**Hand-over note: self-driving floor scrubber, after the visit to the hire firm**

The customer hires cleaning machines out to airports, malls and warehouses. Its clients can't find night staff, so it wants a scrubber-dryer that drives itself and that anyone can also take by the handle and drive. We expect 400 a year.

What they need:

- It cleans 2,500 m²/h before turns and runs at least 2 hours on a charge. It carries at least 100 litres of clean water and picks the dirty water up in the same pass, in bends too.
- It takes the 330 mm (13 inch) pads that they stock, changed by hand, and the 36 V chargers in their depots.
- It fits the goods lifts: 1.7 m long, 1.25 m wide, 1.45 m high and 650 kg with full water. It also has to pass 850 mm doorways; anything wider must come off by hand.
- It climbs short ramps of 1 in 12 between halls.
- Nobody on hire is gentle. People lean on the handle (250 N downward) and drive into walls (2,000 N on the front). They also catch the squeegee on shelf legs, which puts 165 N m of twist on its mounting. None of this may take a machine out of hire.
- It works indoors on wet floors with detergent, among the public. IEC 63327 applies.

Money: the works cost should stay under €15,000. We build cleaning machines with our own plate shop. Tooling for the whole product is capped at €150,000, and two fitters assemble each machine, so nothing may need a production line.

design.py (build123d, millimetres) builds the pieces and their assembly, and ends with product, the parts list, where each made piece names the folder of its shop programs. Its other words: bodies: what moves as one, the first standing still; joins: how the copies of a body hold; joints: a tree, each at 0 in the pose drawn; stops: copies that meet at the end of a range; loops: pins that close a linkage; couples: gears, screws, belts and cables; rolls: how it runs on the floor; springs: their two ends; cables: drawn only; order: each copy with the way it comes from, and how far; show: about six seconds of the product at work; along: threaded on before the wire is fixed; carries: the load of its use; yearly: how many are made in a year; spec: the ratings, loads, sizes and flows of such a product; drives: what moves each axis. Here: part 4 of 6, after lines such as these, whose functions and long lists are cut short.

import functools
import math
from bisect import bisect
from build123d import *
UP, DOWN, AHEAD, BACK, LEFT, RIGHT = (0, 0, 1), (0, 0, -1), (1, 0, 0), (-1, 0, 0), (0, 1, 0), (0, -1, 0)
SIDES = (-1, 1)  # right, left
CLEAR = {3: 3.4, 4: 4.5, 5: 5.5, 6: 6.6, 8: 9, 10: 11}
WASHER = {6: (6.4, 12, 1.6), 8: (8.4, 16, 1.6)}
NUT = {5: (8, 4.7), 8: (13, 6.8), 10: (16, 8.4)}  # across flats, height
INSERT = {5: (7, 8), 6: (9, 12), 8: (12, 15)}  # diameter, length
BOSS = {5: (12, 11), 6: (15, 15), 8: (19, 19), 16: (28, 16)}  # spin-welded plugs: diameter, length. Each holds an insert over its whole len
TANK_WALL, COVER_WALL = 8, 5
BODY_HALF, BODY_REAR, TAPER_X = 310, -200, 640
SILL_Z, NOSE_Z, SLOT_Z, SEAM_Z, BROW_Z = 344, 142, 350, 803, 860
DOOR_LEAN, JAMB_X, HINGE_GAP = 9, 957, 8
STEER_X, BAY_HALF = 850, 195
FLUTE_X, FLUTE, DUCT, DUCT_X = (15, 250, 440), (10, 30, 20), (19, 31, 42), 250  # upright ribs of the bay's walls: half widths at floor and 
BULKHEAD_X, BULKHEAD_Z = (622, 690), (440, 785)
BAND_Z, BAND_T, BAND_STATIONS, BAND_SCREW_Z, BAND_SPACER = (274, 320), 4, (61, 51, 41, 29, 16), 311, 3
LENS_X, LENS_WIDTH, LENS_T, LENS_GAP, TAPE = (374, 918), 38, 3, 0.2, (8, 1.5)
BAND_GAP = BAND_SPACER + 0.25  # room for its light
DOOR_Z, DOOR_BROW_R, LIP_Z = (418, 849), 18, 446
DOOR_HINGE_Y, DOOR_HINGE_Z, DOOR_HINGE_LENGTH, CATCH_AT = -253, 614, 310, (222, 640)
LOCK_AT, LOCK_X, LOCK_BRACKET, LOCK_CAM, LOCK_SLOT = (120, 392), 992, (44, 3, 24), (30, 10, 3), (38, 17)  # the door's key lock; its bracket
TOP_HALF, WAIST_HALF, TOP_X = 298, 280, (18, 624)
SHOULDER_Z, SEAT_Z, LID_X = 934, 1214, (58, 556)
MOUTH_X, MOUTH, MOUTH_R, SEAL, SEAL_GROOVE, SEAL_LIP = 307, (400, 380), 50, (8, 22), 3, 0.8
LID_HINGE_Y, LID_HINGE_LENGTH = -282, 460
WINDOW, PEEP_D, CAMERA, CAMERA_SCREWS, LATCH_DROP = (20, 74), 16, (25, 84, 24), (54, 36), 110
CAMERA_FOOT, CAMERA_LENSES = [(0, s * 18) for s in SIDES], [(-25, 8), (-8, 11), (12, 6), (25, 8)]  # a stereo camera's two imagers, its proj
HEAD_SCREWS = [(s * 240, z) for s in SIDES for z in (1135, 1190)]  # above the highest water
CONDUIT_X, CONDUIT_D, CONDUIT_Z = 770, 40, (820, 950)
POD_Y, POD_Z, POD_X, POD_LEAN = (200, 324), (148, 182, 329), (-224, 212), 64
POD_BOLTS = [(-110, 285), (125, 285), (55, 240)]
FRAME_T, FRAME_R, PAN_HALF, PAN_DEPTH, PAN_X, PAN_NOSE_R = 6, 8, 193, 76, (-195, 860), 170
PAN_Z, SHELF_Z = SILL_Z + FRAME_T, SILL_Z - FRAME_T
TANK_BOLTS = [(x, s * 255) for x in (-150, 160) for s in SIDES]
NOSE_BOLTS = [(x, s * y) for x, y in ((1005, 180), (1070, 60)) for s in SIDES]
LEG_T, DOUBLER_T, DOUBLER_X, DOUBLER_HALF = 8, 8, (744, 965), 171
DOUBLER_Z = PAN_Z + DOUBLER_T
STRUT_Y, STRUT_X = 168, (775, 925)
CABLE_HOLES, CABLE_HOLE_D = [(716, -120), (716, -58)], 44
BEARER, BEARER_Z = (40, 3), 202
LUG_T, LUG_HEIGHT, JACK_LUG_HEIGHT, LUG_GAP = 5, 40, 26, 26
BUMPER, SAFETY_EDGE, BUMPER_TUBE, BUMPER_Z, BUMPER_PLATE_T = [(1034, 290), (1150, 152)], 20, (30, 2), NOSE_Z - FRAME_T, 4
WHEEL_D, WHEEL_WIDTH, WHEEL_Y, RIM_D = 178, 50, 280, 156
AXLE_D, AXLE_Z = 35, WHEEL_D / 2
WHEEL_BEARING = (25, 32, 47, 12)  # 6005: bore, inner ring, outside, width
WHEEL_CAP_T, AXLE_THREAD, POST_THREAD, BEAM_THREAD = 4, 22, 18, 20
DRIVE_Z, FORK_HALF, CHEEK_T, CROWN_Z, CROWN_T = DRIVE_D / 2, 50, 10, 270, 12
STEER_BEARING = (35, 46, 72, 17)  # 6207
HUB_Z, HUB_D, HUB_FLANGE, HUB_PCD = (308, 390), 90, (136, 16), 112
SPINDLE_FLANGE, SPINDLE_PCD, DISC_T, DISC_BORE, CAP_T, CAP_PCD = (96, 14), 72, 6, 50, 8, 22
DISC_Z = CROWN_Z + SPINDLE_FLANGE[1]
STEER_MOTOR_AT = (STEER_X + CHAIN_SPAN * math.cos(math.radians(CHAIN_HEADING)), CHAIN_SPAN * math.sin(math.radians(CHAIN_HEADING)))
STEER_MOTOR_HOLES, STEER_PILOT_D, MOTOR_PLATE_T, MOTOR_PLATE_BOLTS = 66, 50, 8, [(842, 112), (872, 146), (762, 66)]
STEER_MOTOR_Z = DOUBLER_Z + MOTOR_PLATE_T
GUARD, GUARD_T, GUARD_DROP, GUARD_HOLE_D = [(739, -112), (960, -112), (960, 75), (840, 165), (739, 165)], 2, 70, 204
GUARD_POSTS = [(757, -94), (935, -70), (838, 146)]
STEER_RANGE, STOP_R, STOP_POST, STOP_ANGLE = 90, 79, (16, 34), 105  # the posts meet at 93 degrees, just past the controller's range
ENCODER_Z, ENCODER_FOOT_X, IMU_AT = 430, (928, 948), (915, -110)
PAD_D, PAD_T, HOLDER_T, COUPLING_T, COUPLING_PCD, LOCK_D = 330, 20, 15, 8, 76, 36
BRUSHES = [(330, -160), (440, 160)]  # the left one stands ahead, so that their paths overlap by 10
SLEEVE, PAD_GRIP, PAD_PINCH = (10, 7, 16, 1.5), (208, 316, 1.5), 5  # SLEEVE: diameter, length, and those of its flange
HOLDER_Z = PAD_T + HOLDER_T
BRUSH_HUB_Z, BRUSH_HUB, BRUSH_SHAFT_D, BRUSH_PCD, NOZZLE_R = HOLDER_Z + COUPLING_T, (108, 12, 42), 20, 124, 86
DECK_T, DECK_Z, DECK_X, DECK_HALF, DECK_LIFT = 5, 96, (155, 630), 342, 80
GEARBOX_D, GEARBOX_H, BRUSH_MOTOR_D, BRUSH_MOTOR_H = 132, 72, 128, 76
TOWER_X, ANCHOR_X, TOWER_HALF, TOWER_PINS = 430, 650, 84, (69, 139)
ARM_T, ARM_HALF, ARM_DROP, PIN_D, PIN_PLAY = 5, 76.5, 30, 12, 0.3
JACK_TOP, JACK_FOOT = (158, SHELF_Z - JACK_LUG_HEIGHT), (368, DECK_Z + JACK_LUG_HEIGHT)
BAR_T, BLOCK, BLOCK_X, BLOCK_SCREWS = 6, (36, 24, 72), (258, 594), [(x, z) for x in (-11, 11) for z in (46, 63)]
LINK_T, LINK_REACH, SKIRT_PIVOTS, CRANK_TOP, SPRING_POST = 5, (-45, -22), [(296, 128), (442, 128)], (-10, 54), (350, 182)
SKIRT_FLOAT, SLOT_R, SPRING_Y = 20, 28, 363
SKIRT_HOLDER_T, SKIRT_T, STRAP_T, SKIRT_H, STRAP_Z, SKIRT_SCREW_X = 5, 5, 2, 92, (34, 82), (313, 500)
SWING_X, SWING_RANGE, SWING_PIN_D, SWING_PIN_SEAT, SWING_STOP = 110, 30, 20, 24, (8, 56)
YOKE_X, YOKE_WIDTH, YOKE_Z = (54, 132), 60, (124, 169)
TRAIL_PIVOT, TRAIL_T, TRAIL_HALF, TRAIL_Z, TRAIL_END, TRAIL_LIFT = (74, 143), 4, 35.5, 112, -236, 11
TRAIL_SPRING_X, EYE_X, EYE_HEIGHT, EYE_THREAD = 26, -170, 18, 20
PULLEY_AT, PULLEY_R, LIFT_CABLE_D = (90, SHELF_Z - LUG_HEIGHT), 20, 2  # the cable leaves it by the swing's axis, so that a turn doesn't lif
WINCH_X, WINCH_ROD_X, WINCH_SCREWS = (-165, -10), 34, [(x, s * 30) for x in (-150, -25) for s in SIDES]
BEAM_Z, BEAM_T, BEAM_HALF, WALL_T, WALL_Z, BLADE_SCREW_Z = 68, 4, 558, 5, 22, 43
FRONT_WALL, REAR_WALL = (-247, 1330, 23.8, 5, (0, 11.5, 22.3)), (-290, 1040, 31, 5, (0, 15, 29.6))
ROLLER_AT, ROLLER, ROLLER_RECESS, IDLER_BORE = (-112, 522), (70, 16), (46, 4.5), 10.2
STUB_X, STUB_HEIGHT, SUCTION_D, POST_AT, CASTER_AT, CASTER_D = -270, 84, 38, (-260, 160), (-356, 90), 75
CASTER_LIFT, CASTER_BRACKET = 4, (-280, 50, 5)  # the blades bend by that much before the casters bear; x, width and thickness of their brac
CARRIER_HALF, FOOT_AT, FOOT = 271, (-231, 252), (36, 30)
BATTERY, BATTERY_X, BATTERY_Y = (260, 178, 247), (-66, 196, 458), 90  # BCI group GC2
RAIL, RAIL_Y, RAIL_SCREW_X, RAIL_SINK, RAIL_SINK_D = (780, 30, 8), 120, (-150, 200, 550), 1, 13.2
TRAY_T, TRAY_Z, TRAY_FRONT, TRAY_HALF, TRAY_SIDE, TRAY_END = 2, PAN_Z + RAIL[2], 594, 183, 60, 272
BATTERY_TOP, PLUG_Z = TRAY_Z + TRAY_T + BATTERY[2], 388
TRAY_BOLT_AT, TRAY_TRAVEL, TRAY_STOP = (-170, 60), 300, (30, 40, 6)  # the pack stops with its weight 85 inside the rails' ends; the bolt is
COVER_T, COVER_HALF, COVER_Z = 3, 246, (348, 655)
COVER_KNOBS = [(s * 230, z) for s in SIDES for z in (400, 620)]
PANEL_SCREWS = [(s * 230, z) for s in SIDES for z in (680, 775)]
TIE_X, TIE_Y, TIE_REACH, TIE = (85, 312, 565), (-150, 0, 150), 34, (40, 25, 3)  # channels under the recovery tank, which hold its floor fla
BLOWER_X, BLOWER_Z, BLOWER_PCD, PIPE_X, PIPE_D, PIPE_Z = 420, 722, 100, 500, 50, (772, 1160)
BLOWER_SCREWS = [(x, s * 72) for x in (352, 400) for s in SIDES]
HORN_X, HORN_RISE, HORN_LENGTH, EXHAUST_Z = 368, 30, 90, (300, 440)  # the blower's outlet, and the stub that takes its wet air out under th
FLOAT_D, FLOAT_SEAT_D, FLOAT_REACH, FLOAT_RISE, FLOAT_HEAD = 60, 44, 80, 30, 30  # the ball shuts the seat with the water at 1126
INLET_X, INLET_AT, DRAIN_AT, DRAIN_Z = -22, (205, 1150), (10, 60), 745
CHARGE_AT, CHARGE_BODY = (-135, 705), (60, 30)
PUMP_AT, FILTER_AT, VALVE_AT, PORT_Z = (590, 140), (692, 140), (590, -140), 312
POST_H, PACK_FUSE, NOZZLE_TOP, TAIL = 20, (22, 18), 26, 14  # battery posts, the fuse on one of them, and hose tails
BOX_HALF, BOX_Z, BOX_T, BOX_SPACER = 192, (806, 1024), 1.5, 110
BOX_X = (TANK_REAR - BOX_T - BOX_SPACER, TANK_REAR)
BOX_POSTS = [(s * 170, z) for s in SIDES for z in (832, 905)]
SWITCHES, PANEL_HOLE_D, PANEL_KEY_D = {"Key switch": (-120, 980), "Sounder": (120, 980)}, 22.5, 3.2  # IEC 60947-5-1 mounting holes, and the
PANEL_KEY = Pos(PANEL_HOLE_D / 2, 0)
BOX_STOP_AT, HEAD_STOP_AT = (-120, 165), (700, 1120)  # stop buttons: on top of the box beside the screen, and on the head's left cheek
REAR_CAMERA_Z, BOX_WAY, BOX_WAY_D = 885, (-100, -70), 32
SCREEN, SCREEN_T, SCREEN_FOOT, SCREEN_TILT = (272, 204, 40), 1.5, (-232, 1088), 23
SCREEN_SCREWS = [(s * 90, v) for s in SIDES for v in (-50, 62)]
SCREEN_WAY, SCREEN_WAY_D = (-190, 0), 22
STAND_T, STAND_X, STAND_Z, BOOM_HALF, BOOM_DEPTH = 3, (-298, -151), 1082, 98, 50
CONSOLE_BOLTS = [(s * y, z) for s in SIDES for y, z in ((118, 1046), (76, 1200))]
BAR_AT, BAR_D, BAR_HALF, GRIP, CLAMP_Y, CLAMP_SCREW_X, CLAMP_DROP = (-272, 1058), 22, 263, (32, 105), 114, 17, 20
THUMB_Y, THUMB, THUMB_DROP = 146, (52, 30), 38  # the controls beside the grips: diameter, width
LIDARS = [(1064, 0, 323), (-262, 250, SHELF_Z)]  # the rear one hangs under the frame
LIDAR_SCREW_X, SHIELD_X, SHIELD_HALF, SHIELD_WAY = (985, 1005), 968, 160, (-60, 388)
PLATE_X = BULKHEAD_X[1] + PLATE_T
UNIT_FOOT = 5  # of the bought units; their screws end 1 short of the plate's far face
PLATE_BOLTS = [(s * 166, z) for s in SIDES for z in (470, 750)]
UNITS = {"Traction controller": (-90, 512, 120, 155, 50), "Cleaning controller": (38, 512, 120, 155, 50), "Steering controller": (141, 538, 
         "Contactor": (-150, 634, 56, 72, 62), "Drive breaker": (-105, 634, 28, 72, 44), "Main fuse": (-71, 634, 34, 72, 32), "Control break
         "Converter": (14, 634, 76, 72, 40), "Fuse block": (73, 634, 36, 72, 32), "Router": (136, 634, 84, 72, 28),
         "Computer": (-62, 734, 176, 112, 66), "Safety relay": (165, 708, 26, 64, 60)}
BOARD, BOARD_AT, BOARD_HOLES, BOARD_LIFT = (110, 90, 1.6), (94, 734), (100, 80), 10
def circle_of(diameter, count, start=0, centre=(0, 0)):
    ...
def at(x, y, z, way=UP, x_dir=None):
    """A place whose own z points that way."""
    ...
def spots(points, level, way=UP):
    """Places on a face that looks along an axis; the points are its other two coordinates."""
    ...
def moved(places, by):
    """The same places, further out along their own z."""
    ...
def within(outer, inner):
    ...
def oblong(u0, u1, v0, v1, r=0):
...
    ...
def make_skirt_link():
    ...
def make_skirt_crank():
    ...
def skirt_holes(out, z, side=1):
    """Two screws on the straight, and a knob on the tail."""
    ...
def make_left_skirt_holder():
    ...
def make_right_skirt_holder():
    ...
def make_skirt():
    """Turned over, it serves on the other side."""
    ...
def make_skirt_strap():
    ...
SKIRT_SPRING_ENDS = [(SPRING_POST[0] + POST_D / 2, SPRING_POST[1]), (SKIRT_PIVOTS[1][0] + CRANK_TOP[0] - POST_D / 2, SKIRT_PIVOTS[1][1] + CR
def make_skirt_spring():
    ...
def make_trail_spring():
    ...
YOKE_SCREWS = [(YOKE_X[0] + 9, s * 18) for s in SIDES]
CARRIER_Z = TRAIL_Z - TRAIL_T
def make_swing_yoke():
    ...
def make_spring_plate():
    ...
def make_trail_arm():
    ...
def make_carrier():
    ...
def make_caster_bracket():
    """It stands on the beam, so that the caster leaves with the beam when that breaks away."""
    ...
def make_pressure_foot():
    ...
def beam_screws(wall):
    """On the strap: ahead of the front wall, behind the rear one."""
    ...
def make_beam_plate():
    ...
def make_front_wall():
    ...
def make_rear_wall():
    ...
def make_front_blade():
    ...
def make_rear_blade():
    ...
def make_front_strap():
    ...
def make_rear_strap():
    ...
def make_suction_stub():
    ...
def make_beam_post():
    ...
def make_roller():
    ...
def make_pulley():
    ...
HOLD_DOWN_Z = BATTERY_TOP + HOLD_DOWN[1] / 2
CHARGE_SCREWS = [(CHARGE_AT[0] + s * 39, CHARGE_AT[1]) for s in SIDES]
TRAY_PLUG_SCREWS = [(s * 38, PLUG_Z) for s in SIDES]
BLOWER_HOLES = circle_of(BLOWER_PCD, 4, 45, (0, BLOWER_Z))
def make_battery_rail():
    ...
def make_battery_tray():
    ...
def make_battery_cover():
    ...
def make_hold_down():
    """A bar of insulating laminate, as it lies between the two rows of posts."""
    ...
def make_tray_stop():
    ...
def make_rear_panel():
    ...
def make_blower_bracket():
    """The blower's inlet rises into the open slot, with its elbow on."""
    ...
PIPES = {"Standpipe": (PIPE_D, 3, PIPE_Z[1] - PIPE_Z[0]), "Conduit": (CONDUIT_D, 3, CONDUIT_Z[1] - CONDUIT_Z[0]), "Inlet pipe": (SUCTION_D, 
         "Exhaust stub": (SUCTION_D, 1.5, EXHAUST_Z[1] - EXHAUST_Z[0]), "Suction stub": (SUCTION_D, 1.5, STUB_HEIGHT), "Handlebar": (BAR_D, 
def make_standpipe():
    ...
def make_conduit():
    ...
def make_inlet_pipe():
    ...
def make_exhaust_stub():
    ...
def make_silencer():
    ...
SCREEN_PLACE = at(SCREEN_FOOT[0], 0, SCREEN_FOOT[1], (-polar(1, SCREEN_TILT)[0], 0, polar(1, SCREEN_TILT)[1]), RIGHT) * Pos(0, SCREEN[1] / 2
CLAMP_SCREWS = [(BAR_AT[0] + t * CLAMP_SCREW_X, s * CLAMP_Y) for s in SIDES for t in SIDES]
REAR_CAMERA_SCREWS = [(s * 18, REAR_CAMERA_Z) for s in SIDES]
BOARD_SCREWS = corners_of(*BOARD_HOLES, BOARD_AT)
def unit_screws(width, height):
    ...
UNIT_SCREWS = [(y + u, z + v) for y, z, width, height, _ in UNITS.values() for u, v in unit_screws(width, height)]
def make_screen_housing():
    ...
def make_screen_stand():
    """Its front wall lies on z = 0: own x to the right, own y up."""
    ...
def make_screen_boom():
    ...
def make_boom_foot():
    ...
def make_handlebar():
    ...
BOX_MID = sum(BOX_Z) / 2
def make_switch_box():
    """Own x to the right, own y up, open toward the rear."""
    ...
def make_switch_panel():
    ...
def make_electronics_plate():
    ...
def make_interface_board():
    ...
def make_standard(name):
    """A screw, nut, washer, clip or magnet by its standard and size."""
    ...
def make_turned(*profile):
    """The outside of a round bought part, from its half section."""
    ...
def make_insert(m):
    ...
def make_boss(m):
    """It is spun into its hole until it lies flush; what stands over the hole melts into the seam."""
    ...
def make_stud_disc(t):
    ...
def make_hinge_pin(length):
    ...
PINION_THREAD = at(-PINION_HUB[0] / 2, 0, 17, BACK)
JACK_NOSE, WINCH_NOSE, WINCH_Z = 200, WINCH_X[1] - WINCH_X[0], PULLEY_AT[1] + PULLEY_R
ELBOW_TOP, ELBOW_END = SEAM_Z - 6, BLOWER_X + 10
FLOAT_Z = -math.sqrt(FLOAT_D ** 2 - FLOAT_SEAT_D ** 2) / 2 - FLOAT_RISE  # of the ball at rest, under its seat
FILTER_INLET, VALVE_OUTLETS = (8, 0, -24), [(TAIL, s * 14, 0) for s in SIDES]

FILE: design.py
FLOW_UNITS = {"Pump": (PUMP_AT, PUMP_SCREWS, (84, 48, 104), [[(0, 0, 0), (TAIL, 0, 0)]]),
              "Filter": (FILTER_AT, FILTER_SCREWS, (44, 42, 108), [[(0, 0, 0), (FILTER_INLET[0], 0, 0), FILTER_INLET]]),
              "Valve": (VALVE_AT, VALVE_SCREWS, (44, 44, 84), [[(-10, 0, 0), (-10, end[1], 0), end] for end in VALVE_OUTLETS], 8)}


# ================================================================ bought electrics
POSTS = [(-96, 52), (96, -52)]  # a battery's minus and plus


def make_battery():
    long, wide, high = BATTERY
    with BuildPart() as part:
        add(upright(oblong(-long / 2, long / 2, -wide / 2, wide / 2, 8), 0, 0, high))
        add([rod(18, (u, v, high), (u, v, high + POST_H)) for u, v in POSTS])
        add([rod(28, (u, 0, high), (u, 0, high + 6)) for u in (-60, 0, 60)])
        drill(POST_THREADS, 8, 14)
    return part.part


POST_THREADS = spots(POSTS, BATTERY[2] + POST_H)


def make_pack_fuse():
    return make_turned((0, -12), (4, -12), (4, 0), (PACK_FUSE[0] / 2, 0), (PACK_FUSE[0] / 2, PACK_FUSE[1], 3), (0, PACK_FUSE[1]))


def make_battery_plug():
    with BuildPart() as part:
        add([along(oblong(-48, 48, -15, 15, 5), 0, 0, 8), along(oblong(-26, 26, -12, 12, 4), 0, 8, 68)])
        drill(PLUG_THREADS, 4, 8)
    return part.part


PLUG_THREADS = spots([(y, 0) for y, _ in TRAY_PLUG_SCREWS], 0, BACK)


def make_battery_socket():
    z = PLUG_Z - PAN_Z
    with BuildPart() as part:
        add([upright(oblong(-22, 22, -46, 46, 5), 0, 0, 5), along(oblong(-31, 31, 0, z + 17, 4), 0, -22, 22)])
        add(along(oblong(-26, 26, z - 12, z + 12, 4), -0.2, -22, -5), mode=Mode.SUBTRACT)
        drill(spots([(0, y) for _, y in PLUG_SCREWS], 5), CLEAR[5], 5)
    return part.part


def make_charge_socket():
    """Its flange lies on z = 0, and its mouth looks the other way."""
    wide, high = CHARGE_BODY
    body = oblong(-wide / 2, wide / 2, -high / 2, high / 2, 4)
    with BuildPart() as part:
        add([upright(oblong(-48, 48, -20, 20, 5), 0, 0, 8), upright(body, 0, -14, 60)])
        add(upright(body, 3, -14, 30), mode=Mode.SUBTRACT)
        drill(CHARGE_THREADS, 4, 8)
    return part.part


CHARGE_THREADS = spots([(y - CHARGE_AT[0], 0) for y, _ in CHARGE_SCREWS], 0, DOWN)


def make_unit(width, height, depth):
    """A boxed unit on its base plate, with its two rows of sockets."""
    with BuildPart() as part:
        add(upright(oblong(-width / 2, width / 2, -height / 2, height / 2, 3), 0, 0, UNIT_FOOT))
        add(upright(oblong(-width / 2, width / 2, 12 - height / 2, height / 2 - 12, 3), 0, UNIT_FOOT, depth - 6))
        add([upright(oblong(3 - width / 2, width / 2 - 3, v - 8, v + 8, 2), 0, depth - 6, depth) for v in (21 - height / 2, height / 2 - 21)])
        drill(spots(unit_screws(width, height), UNIT_FOOT), CLEAR[4], UNIT_FOOT)
    return part.part


def make_sensor(size, holes, m, lens=0):
    """A small boxed sensor on z = 0 with tapped holes in its foot; a lens stands on top."""
    long, wide, high = size
    with BuildPart() as part:
        add(upright(oblong(-long / 2, long / 2, -wide / 2, wide / 2, 4), 0, 0, high))
        if lens:
            add(turned([(0, high), (long / 2 - 2, high), (long / 2 - 7, high + lens, 4), (0, high + lens)]))
        drill(spots(holes, 0, DOWN), m, 2 * m)
    return part.part


SENSORS = {"Lidar": ((60, 60, 50), LIDAR_BASE, 4, 36), "Depth camera": (CAMERA, CAMERA_FOOT, 3), "Front camera": (CAMERA, CAMERA_FOOT, 3),
           "Rear camera": ((48, 26, 22), [(y, 0) for y, _ in REAR_CAMERA_SCREWS], 3), "Steering encoder": ((40, 30, 20), [(s * 15, 0) for s in SIDES], 4),
           "Display": ((SCREEN[0] - 4, SCREEN[1] - 4, SCREEN[2] - SCREEN_T), SCREEN_SCREWS, 4)}


def make_depth_camera():
    """Its rimmed face stands in the head's window."""
    face = CAMERA[2] + COVER_WALL
    with BuildPart() as part:
        add([make_sensor(*SENSORS["Depth camera"]), upright(window(), 0.5, CAMERA[2], face)])
        add(upright(window(), 2, face - 1, face), mode=Mode.SUBTRACT)
        for v, d in CAMERA_LENSES:
            drill([at(0, v, face - 1)], d, 1)
    return part.part


def make_front_camera():
    """Its one lens stands in the head's round hole."""
    face = CAMERA[2] + COVER_WALL - 1
    with BuildPart() as part:
        add([make_sensor(*SENSORS["Front camera"]), rod(PEEP_D - 2, (0, 0, CAMERA[2]), (0, 0, face))])
        drill([at(0, 0, face)], PEEP_D - 6, 1)
    return part.part


def make_imu():
    with BuildPart() as part:
        add([upright(oblong(-26, 26, -20, 20, 5), 0, 0, 4), upright(oblong(-14, 14, -18, 18, 3), 0, 4, 20)])
        drill(spots([(x - IMU_AT[0], y - IMU_AT[1]) for x, y in IMU_SCREWS], 4), CLEAR[5], 4)
    return part.part


def make_panel_device(head, high):
    return make_turned((0, -52), (10, -52), (10, -14), (11, -14), (11, 0), (14.5, 0), (14.5, 6), (9, 6), (9, high - 8), (head / 2, high - 8), (head / 2, high, 4), (0, high))


def make_stop_button():
    """The lug under its bezel keeps it from turning when its head is twisted free."""
    with BuildPart() as part:
        add([make_panel_device(40, 30), PANEL_KEY * rod(PANEL_KEY_D - 0.2, (0, 0, 1), (0, 0, 0.1 - BOX_T))])
    return part.part


LOCK_NOSE = LOCK_X + LOCK_BRACKET[1] - SHIELD_X + 0.5  # from the bracket's face to the cam
LOCK_THREAD = at(0, 0, 0.5 - LOCK_NOSE - LOCK_CAM[2], DOWN)


def make_lock_body():
    return make_turned((7.05, 4), (13, 4), (14, 0), (11, 0), (11, -18), (7.05, -18))


def make_lock_plug():
    """Its square end takes the cam."""
    with BuildPart() as part:
        add(turned([(0, 5), (9, 5), (9, 4.1), (7, 4.1), (7, -18.1), (9, -18.1), (9, -19), (5, -19), (5, -LOCK_NOSE), (0, -LOCK_NOSE)]))
        add(upright(oblong(-3, 3, -3, 3), 0, LOCK_THREAD.position.Z, -LOCK_NOSE))
        slots([at(0, 0, 5)], 9, 2.4, 12)
        drill([LOCK_THREAD], 4, 9)
    return part.part


def make_lock_cam():
    long, wide, t = LOCK_CAM
    with BuildPart() as part:
        add(upright(oblong(-wide / 2, wide / 2, -long / 2, long / 2, 3), 0, -LOCK_NOSE - t, -LOCK_NOSE))
        add(upright(oblong(-3, 3, -3, 3), -0.05, -LOCK_NOSE - t, -LOCK_NOSE), mode=Mode.SUBTRACT)
    return part.part


def make_panel_nut():
    with BuildPart() as part:
        add(hexagon(27, 0, 5))
        drill([at(0, 0, 5)], 22, 5)
    return part.part


# ================================================================ where each copy stands
def sideways(points, y, inward=False):
    """Places (x, z) on the right and then on the left, looking outward or inward."""
    return [p for s in SIDES for p in spots(points, s * y, (0, -s if inward else s, 0))]


def pair(x, y, z, turn=0):
    """A right and a left place; the right one may be turned about z."""
    return [Pos(x, -y, z) * Rot(0, 0, turn), Pos(x, y, z)]


def aimed(start, end, y=0):
    """A place at (x, z) whose own z points to the other point, own y to the left."""
    way = Vector(end[0] - start[0], 0, end[1] - start[1])
    return at(start[0], y, start[1], way, Vector(LEFT).cross(way))


def clips(pins, name):
    d, grip = PINS[name]
    return moved(pins, 0.025 - grip - PIN_PLAY - PIN_GROOVE[d][1])


HERE, OVER = [Location()], Rot(180, 0, 0)
WHEELS = sideways([(0, AXLE_Z)], WHEEL_Y)
WHEEL_BEARINGS = within(WHEELS, [Pos(0, 0, 0), Pos(0, 0, WHEEL_WIDTH - WHEEL_CAP_T - WHEEL_BEARING[3])])
STEER_BEARINGS = [Pos(STEER_X, 0, HUB_Z[0]), Pos(STEER_X, 0, HUB_Z[1] - STEER_BEARING[3])]
STEER, DRIVE, PINION = Pos(STEER_X, 0, 0), Pos(STEER_X, 0, DRIVE_Z), Pos(*STEER_MOTOR_AT, DISC_Z)
DECK_PINS, ANCHOR_PINS = [(TOWER_X, DECK_Z + z) for z in TOWER_PINS], [(ANCHOR_X, SILL_Z - z) for z in TOWER_PINS[::-1]]  # lower, upper
LUG_Y = (LUG_GAP + LUG_T) / 2
ARM_PINS = spots(ANCHOR_PINS + DECK_PINS, -TOWER_HALF, RIGHT)
LUG_PINS = spots([JACK_TOP, PULLEY_AT, JACK_FOOT], -LUG_GAP / 2 - LUG_T, RIGHT)
TRAIL_PINS = spots([TRAIL_PIVOT], -TRAIL_HALF, RIGHT)
JACK, WINCH = aimed(JACK_TOP, JACK_FOOT), at(WINCH_X[0], 0, WINCH_Z, AHEAD, UP)
DISCS = [Pos(x, y) for x, y in BRUSHES]
LINK_Y, CRANK_POST = DECK_HALF + BAR_T + 3, (SKIRT_PIVOTS[1][0] + CRANK_TOP[0], SKIRT_PIVOTS[1][1] + CRANK_TOP[1])
STRAP_HOLES = [skirt_holes(SKIRT_HOLDER_T + SKIRT_T + STRAP_T, SKIRT_H / 2, s) for s in SIDES]
BLADE_HOLES = [moved(beam_screws(FRONT_WALL), 0.04), beam_screws(REAR_WALL)]  # in front the heads bear on a hollow face
HUB_SLEEVES, MAGNET_SLEEVES = spots(HUB_SCREWS, BRUSH_HUB_Z, DOWN), spots(HOLDER_SCREWS, HOLDER_Z)
PAD_STRIKERS, TRAY_WASHER = within(DISCS, spots(HOLDER_SCREWS, PAD_T)), at(*TRAY_BOLT_AT, SHELF_Z, DOWN)
FEET, CASTERS = pair(*FOOT_AT, BEAM_Z, 180), pair(*CASTER_AT, CASTER_LIFT)
BATTERIES = [Pos(x, s * BATTERY_Y, TRAY_Z + TRAY_T) * Rot(0, 0, 90 + s * 90) for s in SIDES for x in BATTERY_X]
BLOWER = at(BLOWER_X, 0, BLOWER_Z, AHEAD)
LIDAR_PLACES = [Pos(*LIDARS[0]), Pos(*LIDARS[1]) * OVER]
CAMERA_BACKS = moved(CAMERAS, -COVER_WALL - CAMERA[2])
PANEL_X = BOX_X[0] - 3
REAR_CAMERA = at(BOX_X[0], 0, REAR_CAMERA_Z, AHEAD)
LOCK, STOP_BUTTONS = at(LOCK_X + LOCK_BRACKET[1], *LOCK_AT, AHEAD), [at(*BOX_STOP_AT, BOX_Z[1]), HEAD_STOP]
THUMBS, EXHAUST = pair(BAR_AT[0], THUMB_Y, BAR_AT[1]), Pos(DUCT_X, PAN_HALF + SUCTION_D / 2, EXHAUST_Z[0])
BOARD_PLACE = at(PLATE_X + BOARD_LIFT, *BOARD_AT, AHEAD)
HEAD_WASHERS = spots(HEAD_SCREWS, TOP_X[1] - TANK_WALL, BACK)
PLATE_WASHERS, GUARD_Z = spots(MOTOR_PLATE_BOLTS, STEER_MOTOR_Z), SILL_Z - GUARD_DROP - GUARD_T
CABLE_CLIPS, PACK_FUSE_PLACE = [*PAN_CLIPS, STEER * FORK_CLIP], BATTERIES[2] * POST_THREADS[1]
FLOAT_CAGE, BASKET = Pos(PIPE_X, 0, PIPE_Z[1]), at(INLET_X + PIPES["Inlet pipe"][2], *INLET_AT, AHEAD)

PLACES = {
    **dict.fromkeys(["Solution tank", "Recovery tank", "Door", "Head", "Lid", "Left pod", "Right pod", "Left lens", "Right lens", "Left light tape", "Right light tape", "Nose band",
                     "Nose light tape", "Lidar bracket", "Left skirt holder", "Right skirt holder", "Swing yoke", "Trail arm", "Front wall", "Rear wall", "Front blade", "Rear blade",
                     "Front strap", "Rear strap", "Rear panel", "Blower bracket", "Lock bracket", "Safety edge", "Hold-down"], HERE),
    "Lid seal": [Pos(0, 0, SEAT_Z - SEAL_GROOVE)], "Head latch": [LATCH], "Band spacer": moved(BAND_HOLES, BAND_GAP - BAND_SPACER), "Tank tie": TIES, "Camera bracket": moved(CAMERAS, -COVER_WALL),
    **dict.fromkeys(["Lid hinge leaf", "Lid hinge flap", "Lid hinge pin"], [LID_HINGE]), **dict.fromkeys(["Door hinge leaf", "Door hinge flap", "Door hinge pin"], [DOOR_HINGE]),
    "Door magnet": [CATCH], "Door striker": [STRIKER], **dict.fromkeys(["Door lock", "Door lock plug", "Door lock cam"], [LOCK]),
    **{f"{kind} M{m}": [p for sizes in INSERTS.values() for p in sizes.get(m, [])] for kind, table in (("Boss", BOSS), ("Insert", INSERT)) for m in table},
    "Tank bolt": spots(TANK_BOLTS, SILL_Z, DOWN), "Slide washer": spots(TANK_BOLTS, SILL_Z - 8),
    # frame
    "Frame pan": [Pos(0, 0, SILL_Z)], "Doubler": [Pos(0, 0, PAN_Z)], "Tank shelf": [Pos(0, 0, SHELF_Z)], "Axle leg": [Pos(0, -POD_Y[0]), Pos(0, POD_Y[0] - LEG_T)],
    "Rear axle": [at(0, 0, AXLE_Z, LEFT)], "Swing bearer": [Pos(SWING_X, 0, BEARER_Z)], "Swing pin": [Pos(SWING_X, 0)],
    "Swing stop": pair(0, 0, AXLE_Z + AXLE_D / 2, 180), "Link tower": [Pos(ANCHOR_X, 0, SILL_Z) * OVER, Pos(TOWER_X, 0, DECK_Z)],
    "Lug": within(pair(PULLEY_AT[0], LUG_Y, SHELF_Z), [OVER]), "Jack lug": within(pair(JACK_TOP[0], LUG_Y, SHELF_Z), [OVER]) + pair(JACK_FOOT[0], LUG_Y, DECK_Z),
    "Nose strut": [Pos(0, -STRUT_Y - FRAME_T), Pos(0, STRUT_Y)], "Nose plate": [Pos(0, 0, BUMPER_Z)], "Bumper plate": [Pos(0, 0, BUMPER_Z - BUMPER_PLATE_T)],
    "Bumper bar": [Pos(BUMPER_FACE[1][0] - BUMPER_TUBE[0] / 2, 0, BUMPER_Z - BUMPER_TUBE[0] / 2)], "Bumper corner": BUMPER_CORNERS,
    "Tube plug": within(BUMPER_CORNERS, [at(0, BUMPER_LENGTHS[1], 0, LEFT)]),
    # wheels and steering
    "Wheel hub": WHEELS, "Tyre": WHEELS, "Wheel bearing inner": WHEEL_BEARINGS, "Wheel bearing outer": WHEEL_BEARINGS, "Wheel spacer": moved(WHEELS, WHEEL_BEARING[3]),
    "Wheel cap": moved(WHEELS, WHEEL_WIDTH - WHEEL_CAP_T), "Steering hub": [STEER], "Steering bearing inner": STEER_BEARINGS, "Steering bearing outer": STEER_BEARINGS,
    "Spindle": [STEER], "Spindle spacer": [Pos(STEER_X, 0, HUB_Z[0] + STEER_BEARING[3])], "Spindle cap": [Pos(STEER_X, 0, HUB_Z[1])], "Chain disc": [Pos(STEER_X, 0, DISC_Z)],
    "Stop post": spots(FIXED_STOPS, SILL_Z, DOWN) + [Pos(STEER_X + STOP_R, 0, DISC_Z + DISC_T)], "Fork crown": [Pos(STEER_X, 0, CROWN_Z - CROWN_T)],
    "Motor cheek": [Pos(STEER_X, FORK_HALF)], "Stub cheek": [Pos(STEER_X, -FORK_HALF - CHEEK_T)], "Drive unit": [DRIVE], "Drive wheel": [DRIVE],
    "Motor plate": [Pos(0, 0, DOUBLER_Z)], "Steering motor": [Pos(*STEER_MOTOR_AT, STEER_MOTOR_Z)], "Steering shaft": [PINION], "Pinion": [PINION],
    "Chain guard": [Pos(0, 0, GUARD_Z)], "Guard spacer": spots(GUARD_POSTS, SILL_Z, DOWN),
    "Chain": [at(STEER_X, 0, DISC_Z, UP, (STEER_MOTOR_AT[0] - STEER_X, STEER_MOTOR_AT[1], 0))], "Encoder bracket": [STEER],
    "Steering encoder": [Pos(STEER_X, 0, ENCODER_Z) * OVER], "Inertial unit": [Pos(*IMU_AT, DOUBLER_Z)],
    # scrub deck
    "Deck plate": [Pos(0, 0, DECK_Z - DECK_T)], "Lift arm": [aimed(a, b) * Rot(0, -90, 0) * Pos(0, 0, -ARM_DROP) for a, b in zip(DECK_PINS, ANCHOR_PINS)],
    "Pivot bush": [p for ends in zip(DECK_PINS, ANCHOR_PINS) for p in sideways(ends, ARM_HALF)] + sideways([TRAIL_PIVOT], YOKE_WIDTH / 2),
    "Arm pin": ARM_PINS, "Lug pin": LUG_PINS, "Trail pin": TRAIL_PINS, "Deck actuator": [JACK], "Deck actuator rod": [JACK],
    "Brush gearbox": moved(DISCS, DECK_Z), "Brush motor": moved(DISCS, DECK_Z + GEARBOX_H), "Brush shaft": moved(DISCS, BRUSH_HUB_Z + 0.5), "Brush hub": moved(DISCS, BRUSH_HUB_Z),
    "Coupling disc": moved(DISCS, HOLDER_Z), "Pad holder": moved(DISCS, PAD_T), "Pad": DISCS, "Pad lock": moved(DISCS, PAD_T), "Nozzle": spots(NOZZLES, DECK_Z),
    "Pad grip": moved(DISCS, PAD_T), "Pad striker": PAD_STRIKERS, "Pad magnet": moved(PAD_STRIKERS, HOLDER_T),
    "Coupling sleeve": within(DISCS, HUB_SLEEVES + MAGNET_SLEEVES), "Skirt dowel": sideways([(SKIRT_PIVOTS[1][0] + STOP_DOWEL[0], SKIRT_PIVOTS[1][1] + STOP_DOWEL[1])], DECK_HALF),
    "Thrust washer": moved(DISCS, BRUSH_HUB_Z - 3) + [Pos(SWING_X, 0, YOKE_Z[0] - 4.2)],
    "Skirt block": [Pos(x, y, DECK_Z) * Rot(0, 0, 180 * (y < 0)) for x, y in BLOCKS], "Skirt bar": [Pos(0, -DECK_HALF - BAR_T), Pos(0, DECK_HALF)],
    "Skirt link": pair(SKIRT_PIVOTS[0][0], LINK_Y, SKIRT_PIVOTS[0][1]), "Skirt crank": pair(SKIRT_PIVOTS[1][0], LINK_Y, SKIRT_PIVOTS[1][1]),
    "Skirt": [Pos(0, 0, SKIRT_H) * OVER, *HERE], "Skirt strap": [Pos(0, 0, sum(STRAP_Z)) * OVER, *HERE], "Skirt spring": [aimed(*SKIRT_SPRING_ENDS, s * SPRING_Y) for s in SIDES],
    "Pivot screw": sideways(SKIRT_PIVOTS, DECK_HALF + BAR_T) + sideways(SKIRT_EYES, LINK_Y + LINK_T / 2),
    "Spring post": sideways([SPRING_POST], DECK_HALF + BAR_T) + sideways([CRANK_POST], LINK_Y + LINK_T / 2),
    "Strap knob": [holes[2] for holes in STRAP_HOLES] + [p for holes in BLADE_HOLES for p in holes],
    # squeegee
    "Swing bush": [at(SWING_X, 0, YOKE_Z[0], DOWN), at(SWING_X, 0, YOKE_Z[1])], "Spring plate": [Pos(0, 0, YOKE_Z[1])], "Trail spring": [Pos(TRAIL_SPRING_X, 0, TRAIL_Z + TRAIL_T)],
    "Eye bolt": [Pos(EYE_X, 0, TRAIL_Z + TRAIL_T)], "Carrier": [Pos(0, 0, CARRIER_Z)], "Pressure foot": FEET, "Beam plate": [Pos(0, 0, BEAM_Z - BEAM_T)],
    "Suction stub": [Pos(STUB_X, 0, BEAM_Z)], "Beam post": pair(*POST_AT, BEAM_Z), "Beam knob": pair(*POST_AT, TRAIL_Z), "Roller": pair(*ROLLER_AT, BEAM_Z + 0.2),
    "Roller screw": pair(*ROLLER_AT, BEAM_Z), "Caster fork": CASTERS, "Caster wheel": within(CASTERS, [at(0, 0, CASTER_D / 2, LEFT)]),
    "Caster bracket": pair(0, CASTER_AT[1], 0), "Cable keeper": [at(PULLEY_AT[0] + KEEPER_AT[0], -LUG_GAP / 2 - LUG_T, PULLEY_AT[1] - KEEPER_AT[1], LEFT)],
    "Pulley": spots([PULLEY_AT], 0, LEFT), "Squeegee actuator": [WINCH], "Squeegee actuator rod": [WINCH],
    # batteries, water and air
    "Battery rail": pair(RAIL_SCREW_X[1], RAIL_Y, PAN_Z), "Battery tray": [Pos(0, 0, TRAY_Z)], "Battery cover": [Pos(BODY_REAR, 0)],
    "Tray stop": [Pos(TRAY_BOLT_AT[0] + 4 + TRAY_TRAVEL, TRAY_BOLT_AT[1], TRAY_Z)], "Charge socket": spots([CHARGE_AT], BODY_REAR, AHEAD),
    "Battery": BATTERIES, "Pack fuse": [PACK_FUSE_PLACE], "Battery plug": [Pos(TRAY_FRONT + TRAY_T, 0, PLUG_Z)], "Battery socket": [Pos(PLUG_SCREWS[0][0], 0, PAN_Z)], "Cover knob": spots(COVER_KNOBS, BODY_REAR - COVER_T, BACK),
    "Blower": [BLOWER], "Exhaust stub": [EXHAUST], "Silencer": moved([EXHAUST], -45), "Blower elbow": [at(PIPE_X, 0, ELBOW_TOP, DOWN, BACK)],
    "Hose clamp": [at(PIPE_X, 0, ELBOW_TOP - 10), at(ELBOW_END + 12, 0, BLOWER_Z, AHEAD), *moved([FLOAT_CAGE], -8)], "Standpipe": [Pos(PIPE_X, 0, PIPE_Z[0])], "Float cage": [FLOAT_CAGE],
    "Float ball": [FLOAT_CAGE * Pos(-FLOAT_REACH, 0, FLOAT_Z)], "Conduit": [Pos(CONDUIT_X, 0, CONDUIT_Z[0])], "Inlet pipe": [at(INLET_X, *INLET_AT, AHEAD)], "Debris basket": [BASKET], "Basket clamp": moved([BASKET * Rot(0, 0, 180)], -8),
    "Drain elbow": [at(*DRAIN_AT, SEAM_Z, DOWN, BACK)], "Drain cap": [DRAIN_CAP], "Drain clip": [DRAIN_CAP], "Filler cap": [FILLER],
    "Outlet elbow": OUTLETS[:1], "Shut-off cock": OUTLETS[1:], "Sight elbow": [SIGHT_ELBOW], "Hose clip": CLIPS, "Head washer": HEAD_WASHERS,
    "Level switch": [LOW_SWITCH, HIGH_SWITCH], **{name: [Pos(*unit[0], SILL_Z)] for name, unit in FLOW_UNITS.items()},
    # controls
    "Screen housing": [SCREEN_PLACE], "Display": moved([SCREEN_PLACE], SCREEN_T), "Screen stand": [at(STAND_X[1], 0, 0, BACK, RIGHT)], "Screen boom": [Pos(0, 0, STAND_Z)],
    "Boom foot": [Pos(TOP_X[0], 0)], "Handlebar": spots([BAR_AT], -BAR_HALF, LEFT), "Grip": sideways([BAR_AT], BAR_HALF),
    "Bar clamp": pair(BAR_AT[0], CLAMP_Y, BAR_AT[1]), "Bar clamp cap": pair(BAR_AT[0], CLAMP_Y, BAR_AT[1]), "Speed control": THUMBS[:1], "Steering control": THUMBS[1:],
    "Switch box": [at(BOX_X[1], 0, BOX_MID, BACK, RIGHT)], "Switch panel": [Pos(BOX_X[0], 0)], "Box spacer": spots(BOX_POSTS, BOX_X[1] - BOX_T, BACK),
    **{name: spots([place], PANEL_X, BACK) for name, place in SWITCHES.items()}, "Stop button": STOP_BUTTONS, "Rear camera": [REAR_CAMERA],
    "Panel nut": spots(SWITCHES.values(), BOX_X[0], AHEAD) + [p * Pos(0, 0, -t) * OVER for p, t in zip([*STOP_BUTTONS, LOCK], (BOX_T, COVER_WALL, LOCK_BRACKET[1]))],
    "Electronics plate": [Pos(BULKHEAD_X[1], 0)], **{name: [at(PLATE_X, *unit[:2], AHEAD)] for name, unit in UNITS.items()},
    "Interface board": [BOARD_PLACE], "Board spacer": spots(BOARD_SCREWS, PLATE_X, AHEAD), "Lidar": LIDAR_PLACES, "Depth camera": CAMERA_BACKS[:2], "Front camera": CAMERA_BACKS[2:],
    "Cable clip": CABLE_CLIPS, "Shield grommet": spots([SHIELD_WAY], SHIELD_X + 3, AHEAD), "Pan grommet": spots(CABLE_HOLES, PAN_Z), "Stand grommet": spots([SCREEN_WAY], STAND_Z + STAND_T),
    "Box grommet": [at(*BOX_WAY, SEAM_Z), at(*BOX_WAY, BOX_Z[0] + BOX_T), at(BOX_WAY[0], 0, BOX_Z[1])],
}

# Every screw and plain nut on a metal thread is set with medium thread locker, but for the knobs and the bolts of the skirts
STANDARD = {
    "Nose bolt": ("ISO4017 M8x20", spots(NOSE_BOLTS, BUMPER_Z - BUMPER_PLATE_T, DOWN)),

    "Pod bolt": ("ISO4017 M8x20", sideways(POD_BOLTS, POD_Y[0] - LEG_T, inward=True)),
    "Wheel bolt": ("ISO4017 M10x20", moved(WHEELS, WHEEL_WIDTH)),
    "Hub bolt": ("ISO4017 M10x30", spots(HUB_BOLTS, DOUBLER_Z)),
    "Spindle bolt": ("ISO4017 M8x30", within([STEER], spots(circle_of(SPINDLE_PCD, 6), DISC_Z + DISC_T))),
    "Stop screw": ("ISO4762 M8x25", spots(FIXED_STOPS, DOUBLER_Z)),
    "Disc stop bolt": ("ISO4017 M8x20", spots([(STEER_X + STOP_R, 0)], DISC_Z, DOWN)),
    "Spindle cap screw": ("ISO4762 M6x20", within([STEER], spots(circle_of(CAP_PCD, 3), HUB_Z[1] + CAP_T))),
    "Encoder magnet": ("MAGNET 6x3", [Pos(STEER_X, 0, HUB_Z[1] + CAP_T + 7)]),
    "Drive bolt": ("ISO4017 M8x25", within([STEER], spots(MOTOR_SCREWS, FORK_HALF + CHEEK_T, LEFT))),
    "Stub bolt": ("ISO4017 M10x30", within([STEER], spots(STUB_SCREWS, -FORK_HALF - CHEEK_T, RIGHT))),
    "Steering motor screw": ("ISO4762 M6x16", spots(STEER_MOTOR_SCREWS, STEER_MOTOR_Z + 9)),
    "Motor plate washer": ("ISO7089 M8", PLATE_WASHERS),
    "Motor plate bolt": ("ISO4017 M8x20", moved(PLATE_WASHERS, WASHER[8][2])),
    "Guard bolt": ("ISO4017 M6x12", spots(GUARD_POSTS, GUARD_Z, DOWN)),
    "Cable clip screw": ("ISO7380 M5x8", moved(CABLE_CLIPS, 1)),
    "Pinion set screw": ("ISO4026 M6x8", moved([PINION * PINION_THREAD], -1)),
    "Doubler screw": ("ISO7380 M5x10", spots([(x, 0) for x in ENCODER_FOOT_X], DOUBLER_Z + 3) + spots(IMU_SCREWS, DOUBLER_Z + 4)),
    "Encoder screw": ("ISO7380 M4x10", within([STEER], spots(SENSORS["Steering encoder"][1], ENCODER_Z + 3))),
    "Lidar bracket screw": ("ISO7380 M5x10", spots([(x, 0) for x in LIDAR_SCREW_X], PAN_Z + 3)),
    "Lidar screw": ("ISO7380 M4x10", within(LIDAR_PLACES[:1], spots(LIDAR_BASE, -3, DOWN))),
    "Rear lidar screw": ("ISO7380 M4x12", within(LIDAR_PLACES[1:], spots(LIDAR_BASE, -FRAME_T, DOWN))),
    "Pin clip": ("DIN6799 9", clips(ARM_PINS, "Arm pin") + clips(TRAIL_PINS, "Trail pin") + moved(ARM_PINS, PIN_PLAY + 0.025)),
    "Lug pin clip": ("DIN6799 8", clips(LUG_PINS, "Lug pin")),
    "Gearbox bolt": ("ISO4017 M8x16", within(DISCS, spots(GEARBOX_SCREWS, DECK_Z - DECK_T, DOWN))),
    "Shaft bolt": ("ISO4017 M8x16", within(PLACES["Thrust washer"], [OVER])),
    "Coupling bolt": ("ISO4017 M6x20", moved(within(DISCS, HUB_SLEEVES), SLEEVE[1] + SLEEVE[3])),
    "Magnet bolt": ("ISO4017 M6x16", moved(within(DISCS, MAGNET_SLEEVES), SLEEVE[1] + SLEEVE[3])),
    "Nozzle nut": ("ISO4032 M10", spots(NOZZLES, DECK_Z - DECK_T, DOWN)),
    "Block screw": ("ISO4762 M8x90", spots(BLOCKS, DECK_Z + BLOCK[2])),
    "Block nut": ("ISO7040 M8", spots(BLOCKS, DECK_Z - DECK_T, DOWN)),
    "Bar screw": ("ISO4762 M5x16", sideways([(x + u, DECK_Z + v) for x in BLOCK_X for u, v in BLOCK_SCREWS], DECK_HALF + BAR_T)),
    "Strap bolt": ("ISO4017 M5x12", [p for holes in STRAP_HOLES for p in holes[:2]]),
    "Spring plate screw": ("ISO7380 M6x12", spots(YOKE_SCREWS, YOKE_Z[1] + TRAIL_T)),
    "Spring seat": ("ISO4762 M8x12", [at(TRAIL_SPRING_X, 0, TRAIL_Z + TRAIL_T), at(TRAIL_SPRING_X, 0, YOKE_Z[1], DOWN)]),
    "Squeegee nut": ("ISO4032 M8", [at(TRAIL_SPRING_X, 0, YOKE_Z[1] + TRAIL_T), at(TRAIL_SPRING_X, 0, TRAIL_Z, DOWN), at(EYE_X, 0, CARRIER_Z, DOWN),
                                    *within(pair(*ROLLER_AT, BEAM_Z - BEAM_T), [OVER])]),
    "Foot bolt": ("ISO4017 M6x12", pair(*FOOT_AT, TRAIL_Z) + sideways([(FOOT_AT[0], CARRIER_Z - 18)], CARRIER_HALF)),
    "Caster nut": ("ISO4032 M10", pair(*CASTER_AT, TRAIL_Z - CASTER_BRACKET[2] - NUT[10][1]) + pair(*CASTER_AT, TRAIL_Z)),
    "Actuator screw": ("ISO7380 M5x10", spots(WINCH_SCREWS, SHELF_Z - 5, DOWN)),
    "Flow screw": ("ISO7380 M5x10", spots(PUMP_SCREWS + FILTER_SCREWS + VALVE_SCREWS, SILL_Z - UNIT_FOOT, DOWN)),
    "Rail screw": ("ISO10642 M5x12", spots(RAIL_SCREWS, TRAY_Z - RAIL_SINK)),
    "Plug screw": ("ISO7380 M4x8", spots(TRAY_PLUG_SCREWS, TRAY_FRONT, BACK)),
    "Socket screw": ("ISO7380 M5x10", spots(PLUG_SCREWS, PAN_Z + 5)),
    "Hold-down screw": ("ISO7380 M6x20", [at(BODY_REAR - COVER_T, 0, HOLD_DOWN_Z, BACK), at(TRAY_FRONT + TRAY_T, 0, HOLD_DOWN_Z, AHEAD)]),
    "Tray bolt washer": ("ISO7089 M8", [TRAY_WASHER]),
    "Tray bolt": ("ISO4017 M8x20", moved([TRAY_WASHER], WASHER[8][2])),
    "Charge socket screw": ("ISO7380 M4x8", spots(CHARGE_SCREWS, BODY_REAR - 2, BACK)),
    "Rear panel screw": ("ISO7380 M6x12", spots(PANEL_SCREWS, BODY_REAR - 2, BACK)),
    "Tie bolt": ("ISO4017 M6x12", moved(within(TIES, TIE_WALL_HOLES), TIE[2])),
    "Floor bolt": ("ISO4017 M6x12", moved(within(TIES, TIE_TANK_HOLES), TIE[2])),
    "Blower bracket screw": ("ISO7380 M6x12", spots(BLOWER_SCREWS, SEAM_Z - 3, DOWN)),
    "Blower screw": ("ISO7380 M5x10", spots(BLOWER_HOLES, BLOWER_X + 3, AHEAD)),
    "Drain cap screw": ("ISO7380 M5x8", moved([DRAIN_CLIP_HOLE], 0.8)),
    "Lock bracket screw": ("ISO7380 M5x10", spots(LOCK_SCREWS, DOOR_Z[0] - LOCK_BRACKET[1], DOWN)),
    "Lock cam screw": ("ISO7380 M4x8", [LOCK * Pos(0, 0, -LOCK_NOSE - LOCK_CAM[2]) * OVER]),
    "Lid hinge screw": ("ISO7380 M5x10", LID_LEAVES[0] + LID_LEAVES[1]),
    "Door hinge screw": ("ISO7380 M5x10", DOOR_LEAVES[0] + DOOR_LEAVES[1]),
    "Lens screw": ("TAPPING 2.5x8", moved(LENS_HOLES[-1] + LENS_HOLES[1], LENS_GAP + LENS_T)),
    "Band screw": ("TAPPING 2.5x12", moved(BAND_HOLES, BAND_GAP + BAND_T)),
    "Clip screw": ("TAPPING 2.5x6", moved(CLIPS, 1)),
    "Latch screw": ("TAPPING 2.5x8", moved([LATCH], 3)),
    "Head bolt": ("ISO4017 M6x20", moved(HEAD_WASHERS, WASHER[6][2])),
    "Window screw": ("ISO7380 M4x10", CAMERA_HOLES),
    "Window nut": ("CLINCH M4", within(CAMERA_HOLES, [Pos(0, 0, -COVER_WALL - 3) * OVER])),
    "Camera screw": ("ISO7380 M3x8", within(CAMERA_BACKS, spots(CAMERA_FOOT, -3, DOWN)) + spots(REAR_CAMERA_SCREWS, PANEL_X, BACK)),
    "Console bolt": ("ISO4017 M8x20", spots(CONSOLE_BOLTS, TOP_X[0] - FRAME_T, BACK)),
    "Clamp screw": ("ISO4762 M5x50", spots(CLAMP_SCREWS, BAR_AT[1] - CLAMP_DROP, DOWN)),
    "Clamp nut": ("CLINCH M5", spots(CLAMP_SCREWS, STAND_Z + STAND_T)),
    "Display screw": ("ISO7380 M4x8", within([SCREEN_PLACE], spots(SCREEN_SCREWS, 0, DOWN))),
    "Switch panel screw": ("ISO7380 M6x12", spots(BOX_POSTS, PANEL_X, BACK)),
    "Plate screw": ("ISO4762 M6x16", spots(PLATE_BOLTS, PLATE_X, AHEAD)),
    "Unit screw": ("ISO7380 M4x10", spots(UNIT_SCREWS, PLATE_X + UNIT_FOOT, AHEAD)),
    "Board screw": ("ISO7380 M3x6", spots(BOARD_SCREWS, PLATE_X + BOARD_LIFT + BOARD[2], AHEAD)),
}
PLACES.update({name: places for name, (_, places) in STANDARD.items()})


def copies(name, shape=None):
    shape = shape or make_standard(STANDARD[name][0])
    return [place * shape for place in PLACES[name]]


if __name__ == "__main__":
    assembly = Compound(children=[
        *copies("Solution tank", make_solution_tank()),  # Solution tank
        *copies("Recovery tank", make_recovery_tank()),  # Recovery tank
        *copies("Door", make_door()),  # Door
        *copies("Head", make_head()),  # Head
        *copies("Lid", make_lid()),  # Lid
        *copies("Lid seal", make_lid_seal()),  # Lid seal
        *copies("Left pod", make_left_pod()),  # Left pod
        *copies("Right pod", make_right_pod()),  # Right pod
        *copies("Left lens", make_left_lens()),  # Left lens
        *copies("Right lens", make_right_lens()),  # Right lens
        *copies("Nose band", make_nose_band()),  # Nose band
        *copies("Head latch", make_head_latch()),  # Head latch
        *copies("Tank tie", make_tank_tie()),  # Tank tie
        *copies("Lock bracket", make_lock_bracket()),  # Lock bracket
        *copies("Camera bracket", make_camera_bracket()),  # Camera bracket
        *copies("Frame pan", make_frame_pan()),  # Frame pan
        *copies("Doubler", make_doubler()),  # Doubler
        *copies("Tank shelf", make_tank_shelf()),  # Tank shelf
        *copies("Axle leg", make_axle_leg()),  # Axle leg
        *copies("Rear axle", make_rear_axle()),  # Rear axle
        *copies("Swing bearer", make_swing_bearer()),  # Swing bearer
        *copies("Swing pin", make_swing_pin()),  # Swing pin
        *copies("Swing stop", make_swing_stop()),  # Swing stop
        *copies("Link tower", make_link_tower()),  # Link tower
        *copies("Lug", make_lug()),  # Lug
        *copies("Jack lug", make_jack_lug()),  # Jack lug
        *copies("Nose strut", make_nose_strut()),  # Nose strut
        *copies("Nose plate", make_nose_plate()),  # Nose plate
        *copies("Bumper plate", make_bumper_plate()),  # Bumper plate
        *copies("Bumper bar", make_bumper_bar()),  # Bumper bar
        *copies("Bumper corner", make_bumper_corner()),  # Bumper corner
        *copies("Wheel hub", make_wheel_hub()),  # Wheel hub
        *copies("Tyre", make_tyre()),  # Tyre
        *copies("Wheel spacer", make_wheel_spacer()),  # Wheel spacer
        *copies("Wheel cap", make_wheel_cap()),  # Wheel cap
        *copies("Steering hub", make_steering_hub()),  # Steering hub
        *copies("Spindle", make_spindle()),  # Spindle
        *copies("Spindle spacer", make_spindle_spacer()),  # Spindle spacer
        *copies("Spindle cap", make_spindle_cap()),  # Spindle cap
        *copies("Chain disc", make_chain_disc()),  # Chain disc
        *copies("Motor plate", make_motor_plate()),  # Motor plate
        *copies("Chain guard", make_chain_guard()),  # Chain guard
        *copies("Stop post", make_stop_post()),  # Stop post
        *copies("Fork crown", make_fork_crown()),  # Fork crown
        *copies("Motor cheek", make_motor_cheek()),  # Motor cheek
        *copies("Stub cheek", make_stub_cheek()),  # Stub cheek
        *copies("Encoder bracket", make_encoder_bracket()),  # Encoder bracket
        *copies("Lidar bracket", make_lidar_bracket()),  # Lidar bracket
        *copies("Deck plate", make_deck_plate()),  # Deck plate
        *copies("Lift arm", make_lift_arm()),  # Lift arm
        *copies("Arm pin", make_arm_pin()),  # Arm pin
        *copies("Lug pin", make_lug_pin()),  # Lug pin
        *copies("Trail pin", make_trail_pin()),  # Trail pin
        *copies("Brush hub", make_brush_hub()),  # Brush hub
        *copies("Coupling disc", make_coupling_disc()),  # Coupling disc
        *copies("Pad holder", make_pad_holder()),  # Pad holder
        *copies("Pad striker", make_pad_striker()),  # Pad striker
        *copies("Thrust washer", make_thrust_washer()),  # Thrust washer
        *copies("Skirt block", make_skirt_block()),  # Skirt block
        *copies("Skirt bar", make_skirt_bar()),  # Skirt bar
        *copies("Skirt link", make_skirt_link()),  # Skirt link
        *copies("Skirt crank", make_skirt_crank()),  # Skirt crank
        *copies("Left skirt holder", make_left_skirt_holder()),  # Left skirt holder
        *copies("Right skirt holder", make_right_skirt_holder()),  # Right skirt holder
        *copies("Skirt", make_skirt()),  # Skirt
        *copies("Skirt strap", make_skirt_strap()),  # Skirt strap
        *copies("Skirt spring", make_skirt_spring()),  # Skirt spring
        *copies("Swing yoke", make_swing_yoke()),  # Swing yoke
        *copies("Spring plate", make_spring_plate()),  # Spring plate
        *copies("Trail spring", make_trail_spring()),  # Trail spring
        *copies("Trail arm", make_trail_arm()),  # Trail arm
        *copies("Carrier", make_carrier()),  # Carrier
        *copies("Pressure foot", make_pressure_foot()),  # Pressure foot
        *copies("Beam plate", make_beam_plate()),  # Beam plate
        *copies("Front wall", make_front_wall()),  # Front wall
        *copies("Rear wall", make_rear_wall()),  # Rear wall
        *copies("Front blade", make_front_blade()),  # Front blade
        *copies("Rear blade", make_rear_blade()),  # Rear blade
        *copies("Front strap", make_front_strap()),  # Front strap
        *copies("Rear strap", make_rear_strap()),  # Rear strap
        *copies("Suction stub", make_suction_stub()),  # Suction stub
        *copies("Beam post", make_beam_post()),  # Beam post
        *copies("Caster bracket", make_caster_bracket()),  # Caster bracket
        *copies("Roller", make_roller()),  # Roller
        *copies("Pulley", make_pulley()),  # Pulley
        *copies("Battery rail", make_battery_rail()),  # Battery rail
        *copies("Battery tray", make_battery_tray()),  # Battery tray
        *copies("Tray stop", make_tray_stop()),  # Tray stop
        *copies("Battery cover", make_battery_cover()),  # Battery cover
        *copies("Hold-down", make_hold_down()),  # Hold-down
        *copies("Rear panel", make_rear_panel()),  # Rear panel
        *copies("Blower bracket", make_blower_bracket()),  # Blower bracket
        *copies("Silencer", make_silencer()),  # Silencer
        *copies("Exhaust stub", make_exhaust_stub()),  # Exhaust stub
        *copies("Standpipe", make_standpipe()),  # Standpipe
        *copies("Conduit", make_conduit()),  # Conduit
        *copies("Inlet pipe", make_inlet_pipe()),  # Inlet pipe
        *copies("Screen housing", make_screen_housing()),  # Screen housing
        *copies("Screen stand", make_screen_stand()),  # Screen stand
        *copies("Screen boom", make_screen_boom()),  # Screen boom
        *copies("Boom foot", make_boom_foot()),  # Boom foot
        *copies("Handlebar", make_handlebar()),  # Handlebar
        *copies("Switch box", make_switch_box()),  # Switch box
        *copies("Switch panel", make_switch_panel()),  # Switch panel
        *copies("Electronics plate", make_electronics_plate()),  # Electronics plate
        *copies("Interface board", make_interface_board()),  # Interface board
        *copies("Left light tape", make_left_light_tape()),  # Left light tape
        *copies("Right light tape", make_right_light_tape()),  # Right light tape
        *copies("Nose light tape", make_nose_light_tape()),  # Nose light tape
        *copies("Lid hinge leaf", make_hinge_leaf(LID_HINGE_LENGTH, False)),  # Lid hinge leaf
        *copies("Lid hinge flap", make_hinge_leaf(LID_HINGE_LENGTH, True)),  # Lid hinge flap
        *copies("Lid hinge pin", make_hinge_pin(LID_HINGE_LENGTH)),  # Lid hinge pin
        *copies("Door hinge leaf", make_hinge_leaf(DOOR_HINGE_LENGTH, False)),  # Door hinge leaf
        *copies("Door hinge flap", make_hinge_leaf(DOOR_HINGE_LENGTH, True)),  # Door hinge flap
        *copies("Door hinge pin", make_hinge_pin(DOOR_HINGE_LENGTH)),  # Door hinge pin
        *copies("Door magnet", make_stud_disc(HINGE_GAP - 2)),  # Door magnet
        *copies("Door striker", make_stud_disc(2)),  # Door striker
        *copies("Door lock", make_lock_body()),  # Door lock
        *copies("Door lock plug", make_lock_plug()),  # Door lock plug
        *copies("Door lock cam", make_lock_cam()),  # Door lock cam
        *copies("Insert M5", make_insert(5)),  # Insert M5
        *copies("Insert M6", make_insert(6)),  # Insert M6
        *copies("Insert M8", make_insert(8)),  # Insert M8
        *copies("Boss M5", make_boss(5)),  # Boss M5
        *copies("Boss M6", make_boss(6)),  # Boss M6
        *copies("Boss M8", make_boss(8)),  # Boss M8
        *copies("Boss M16", make_boss(16)),  # Boss M16
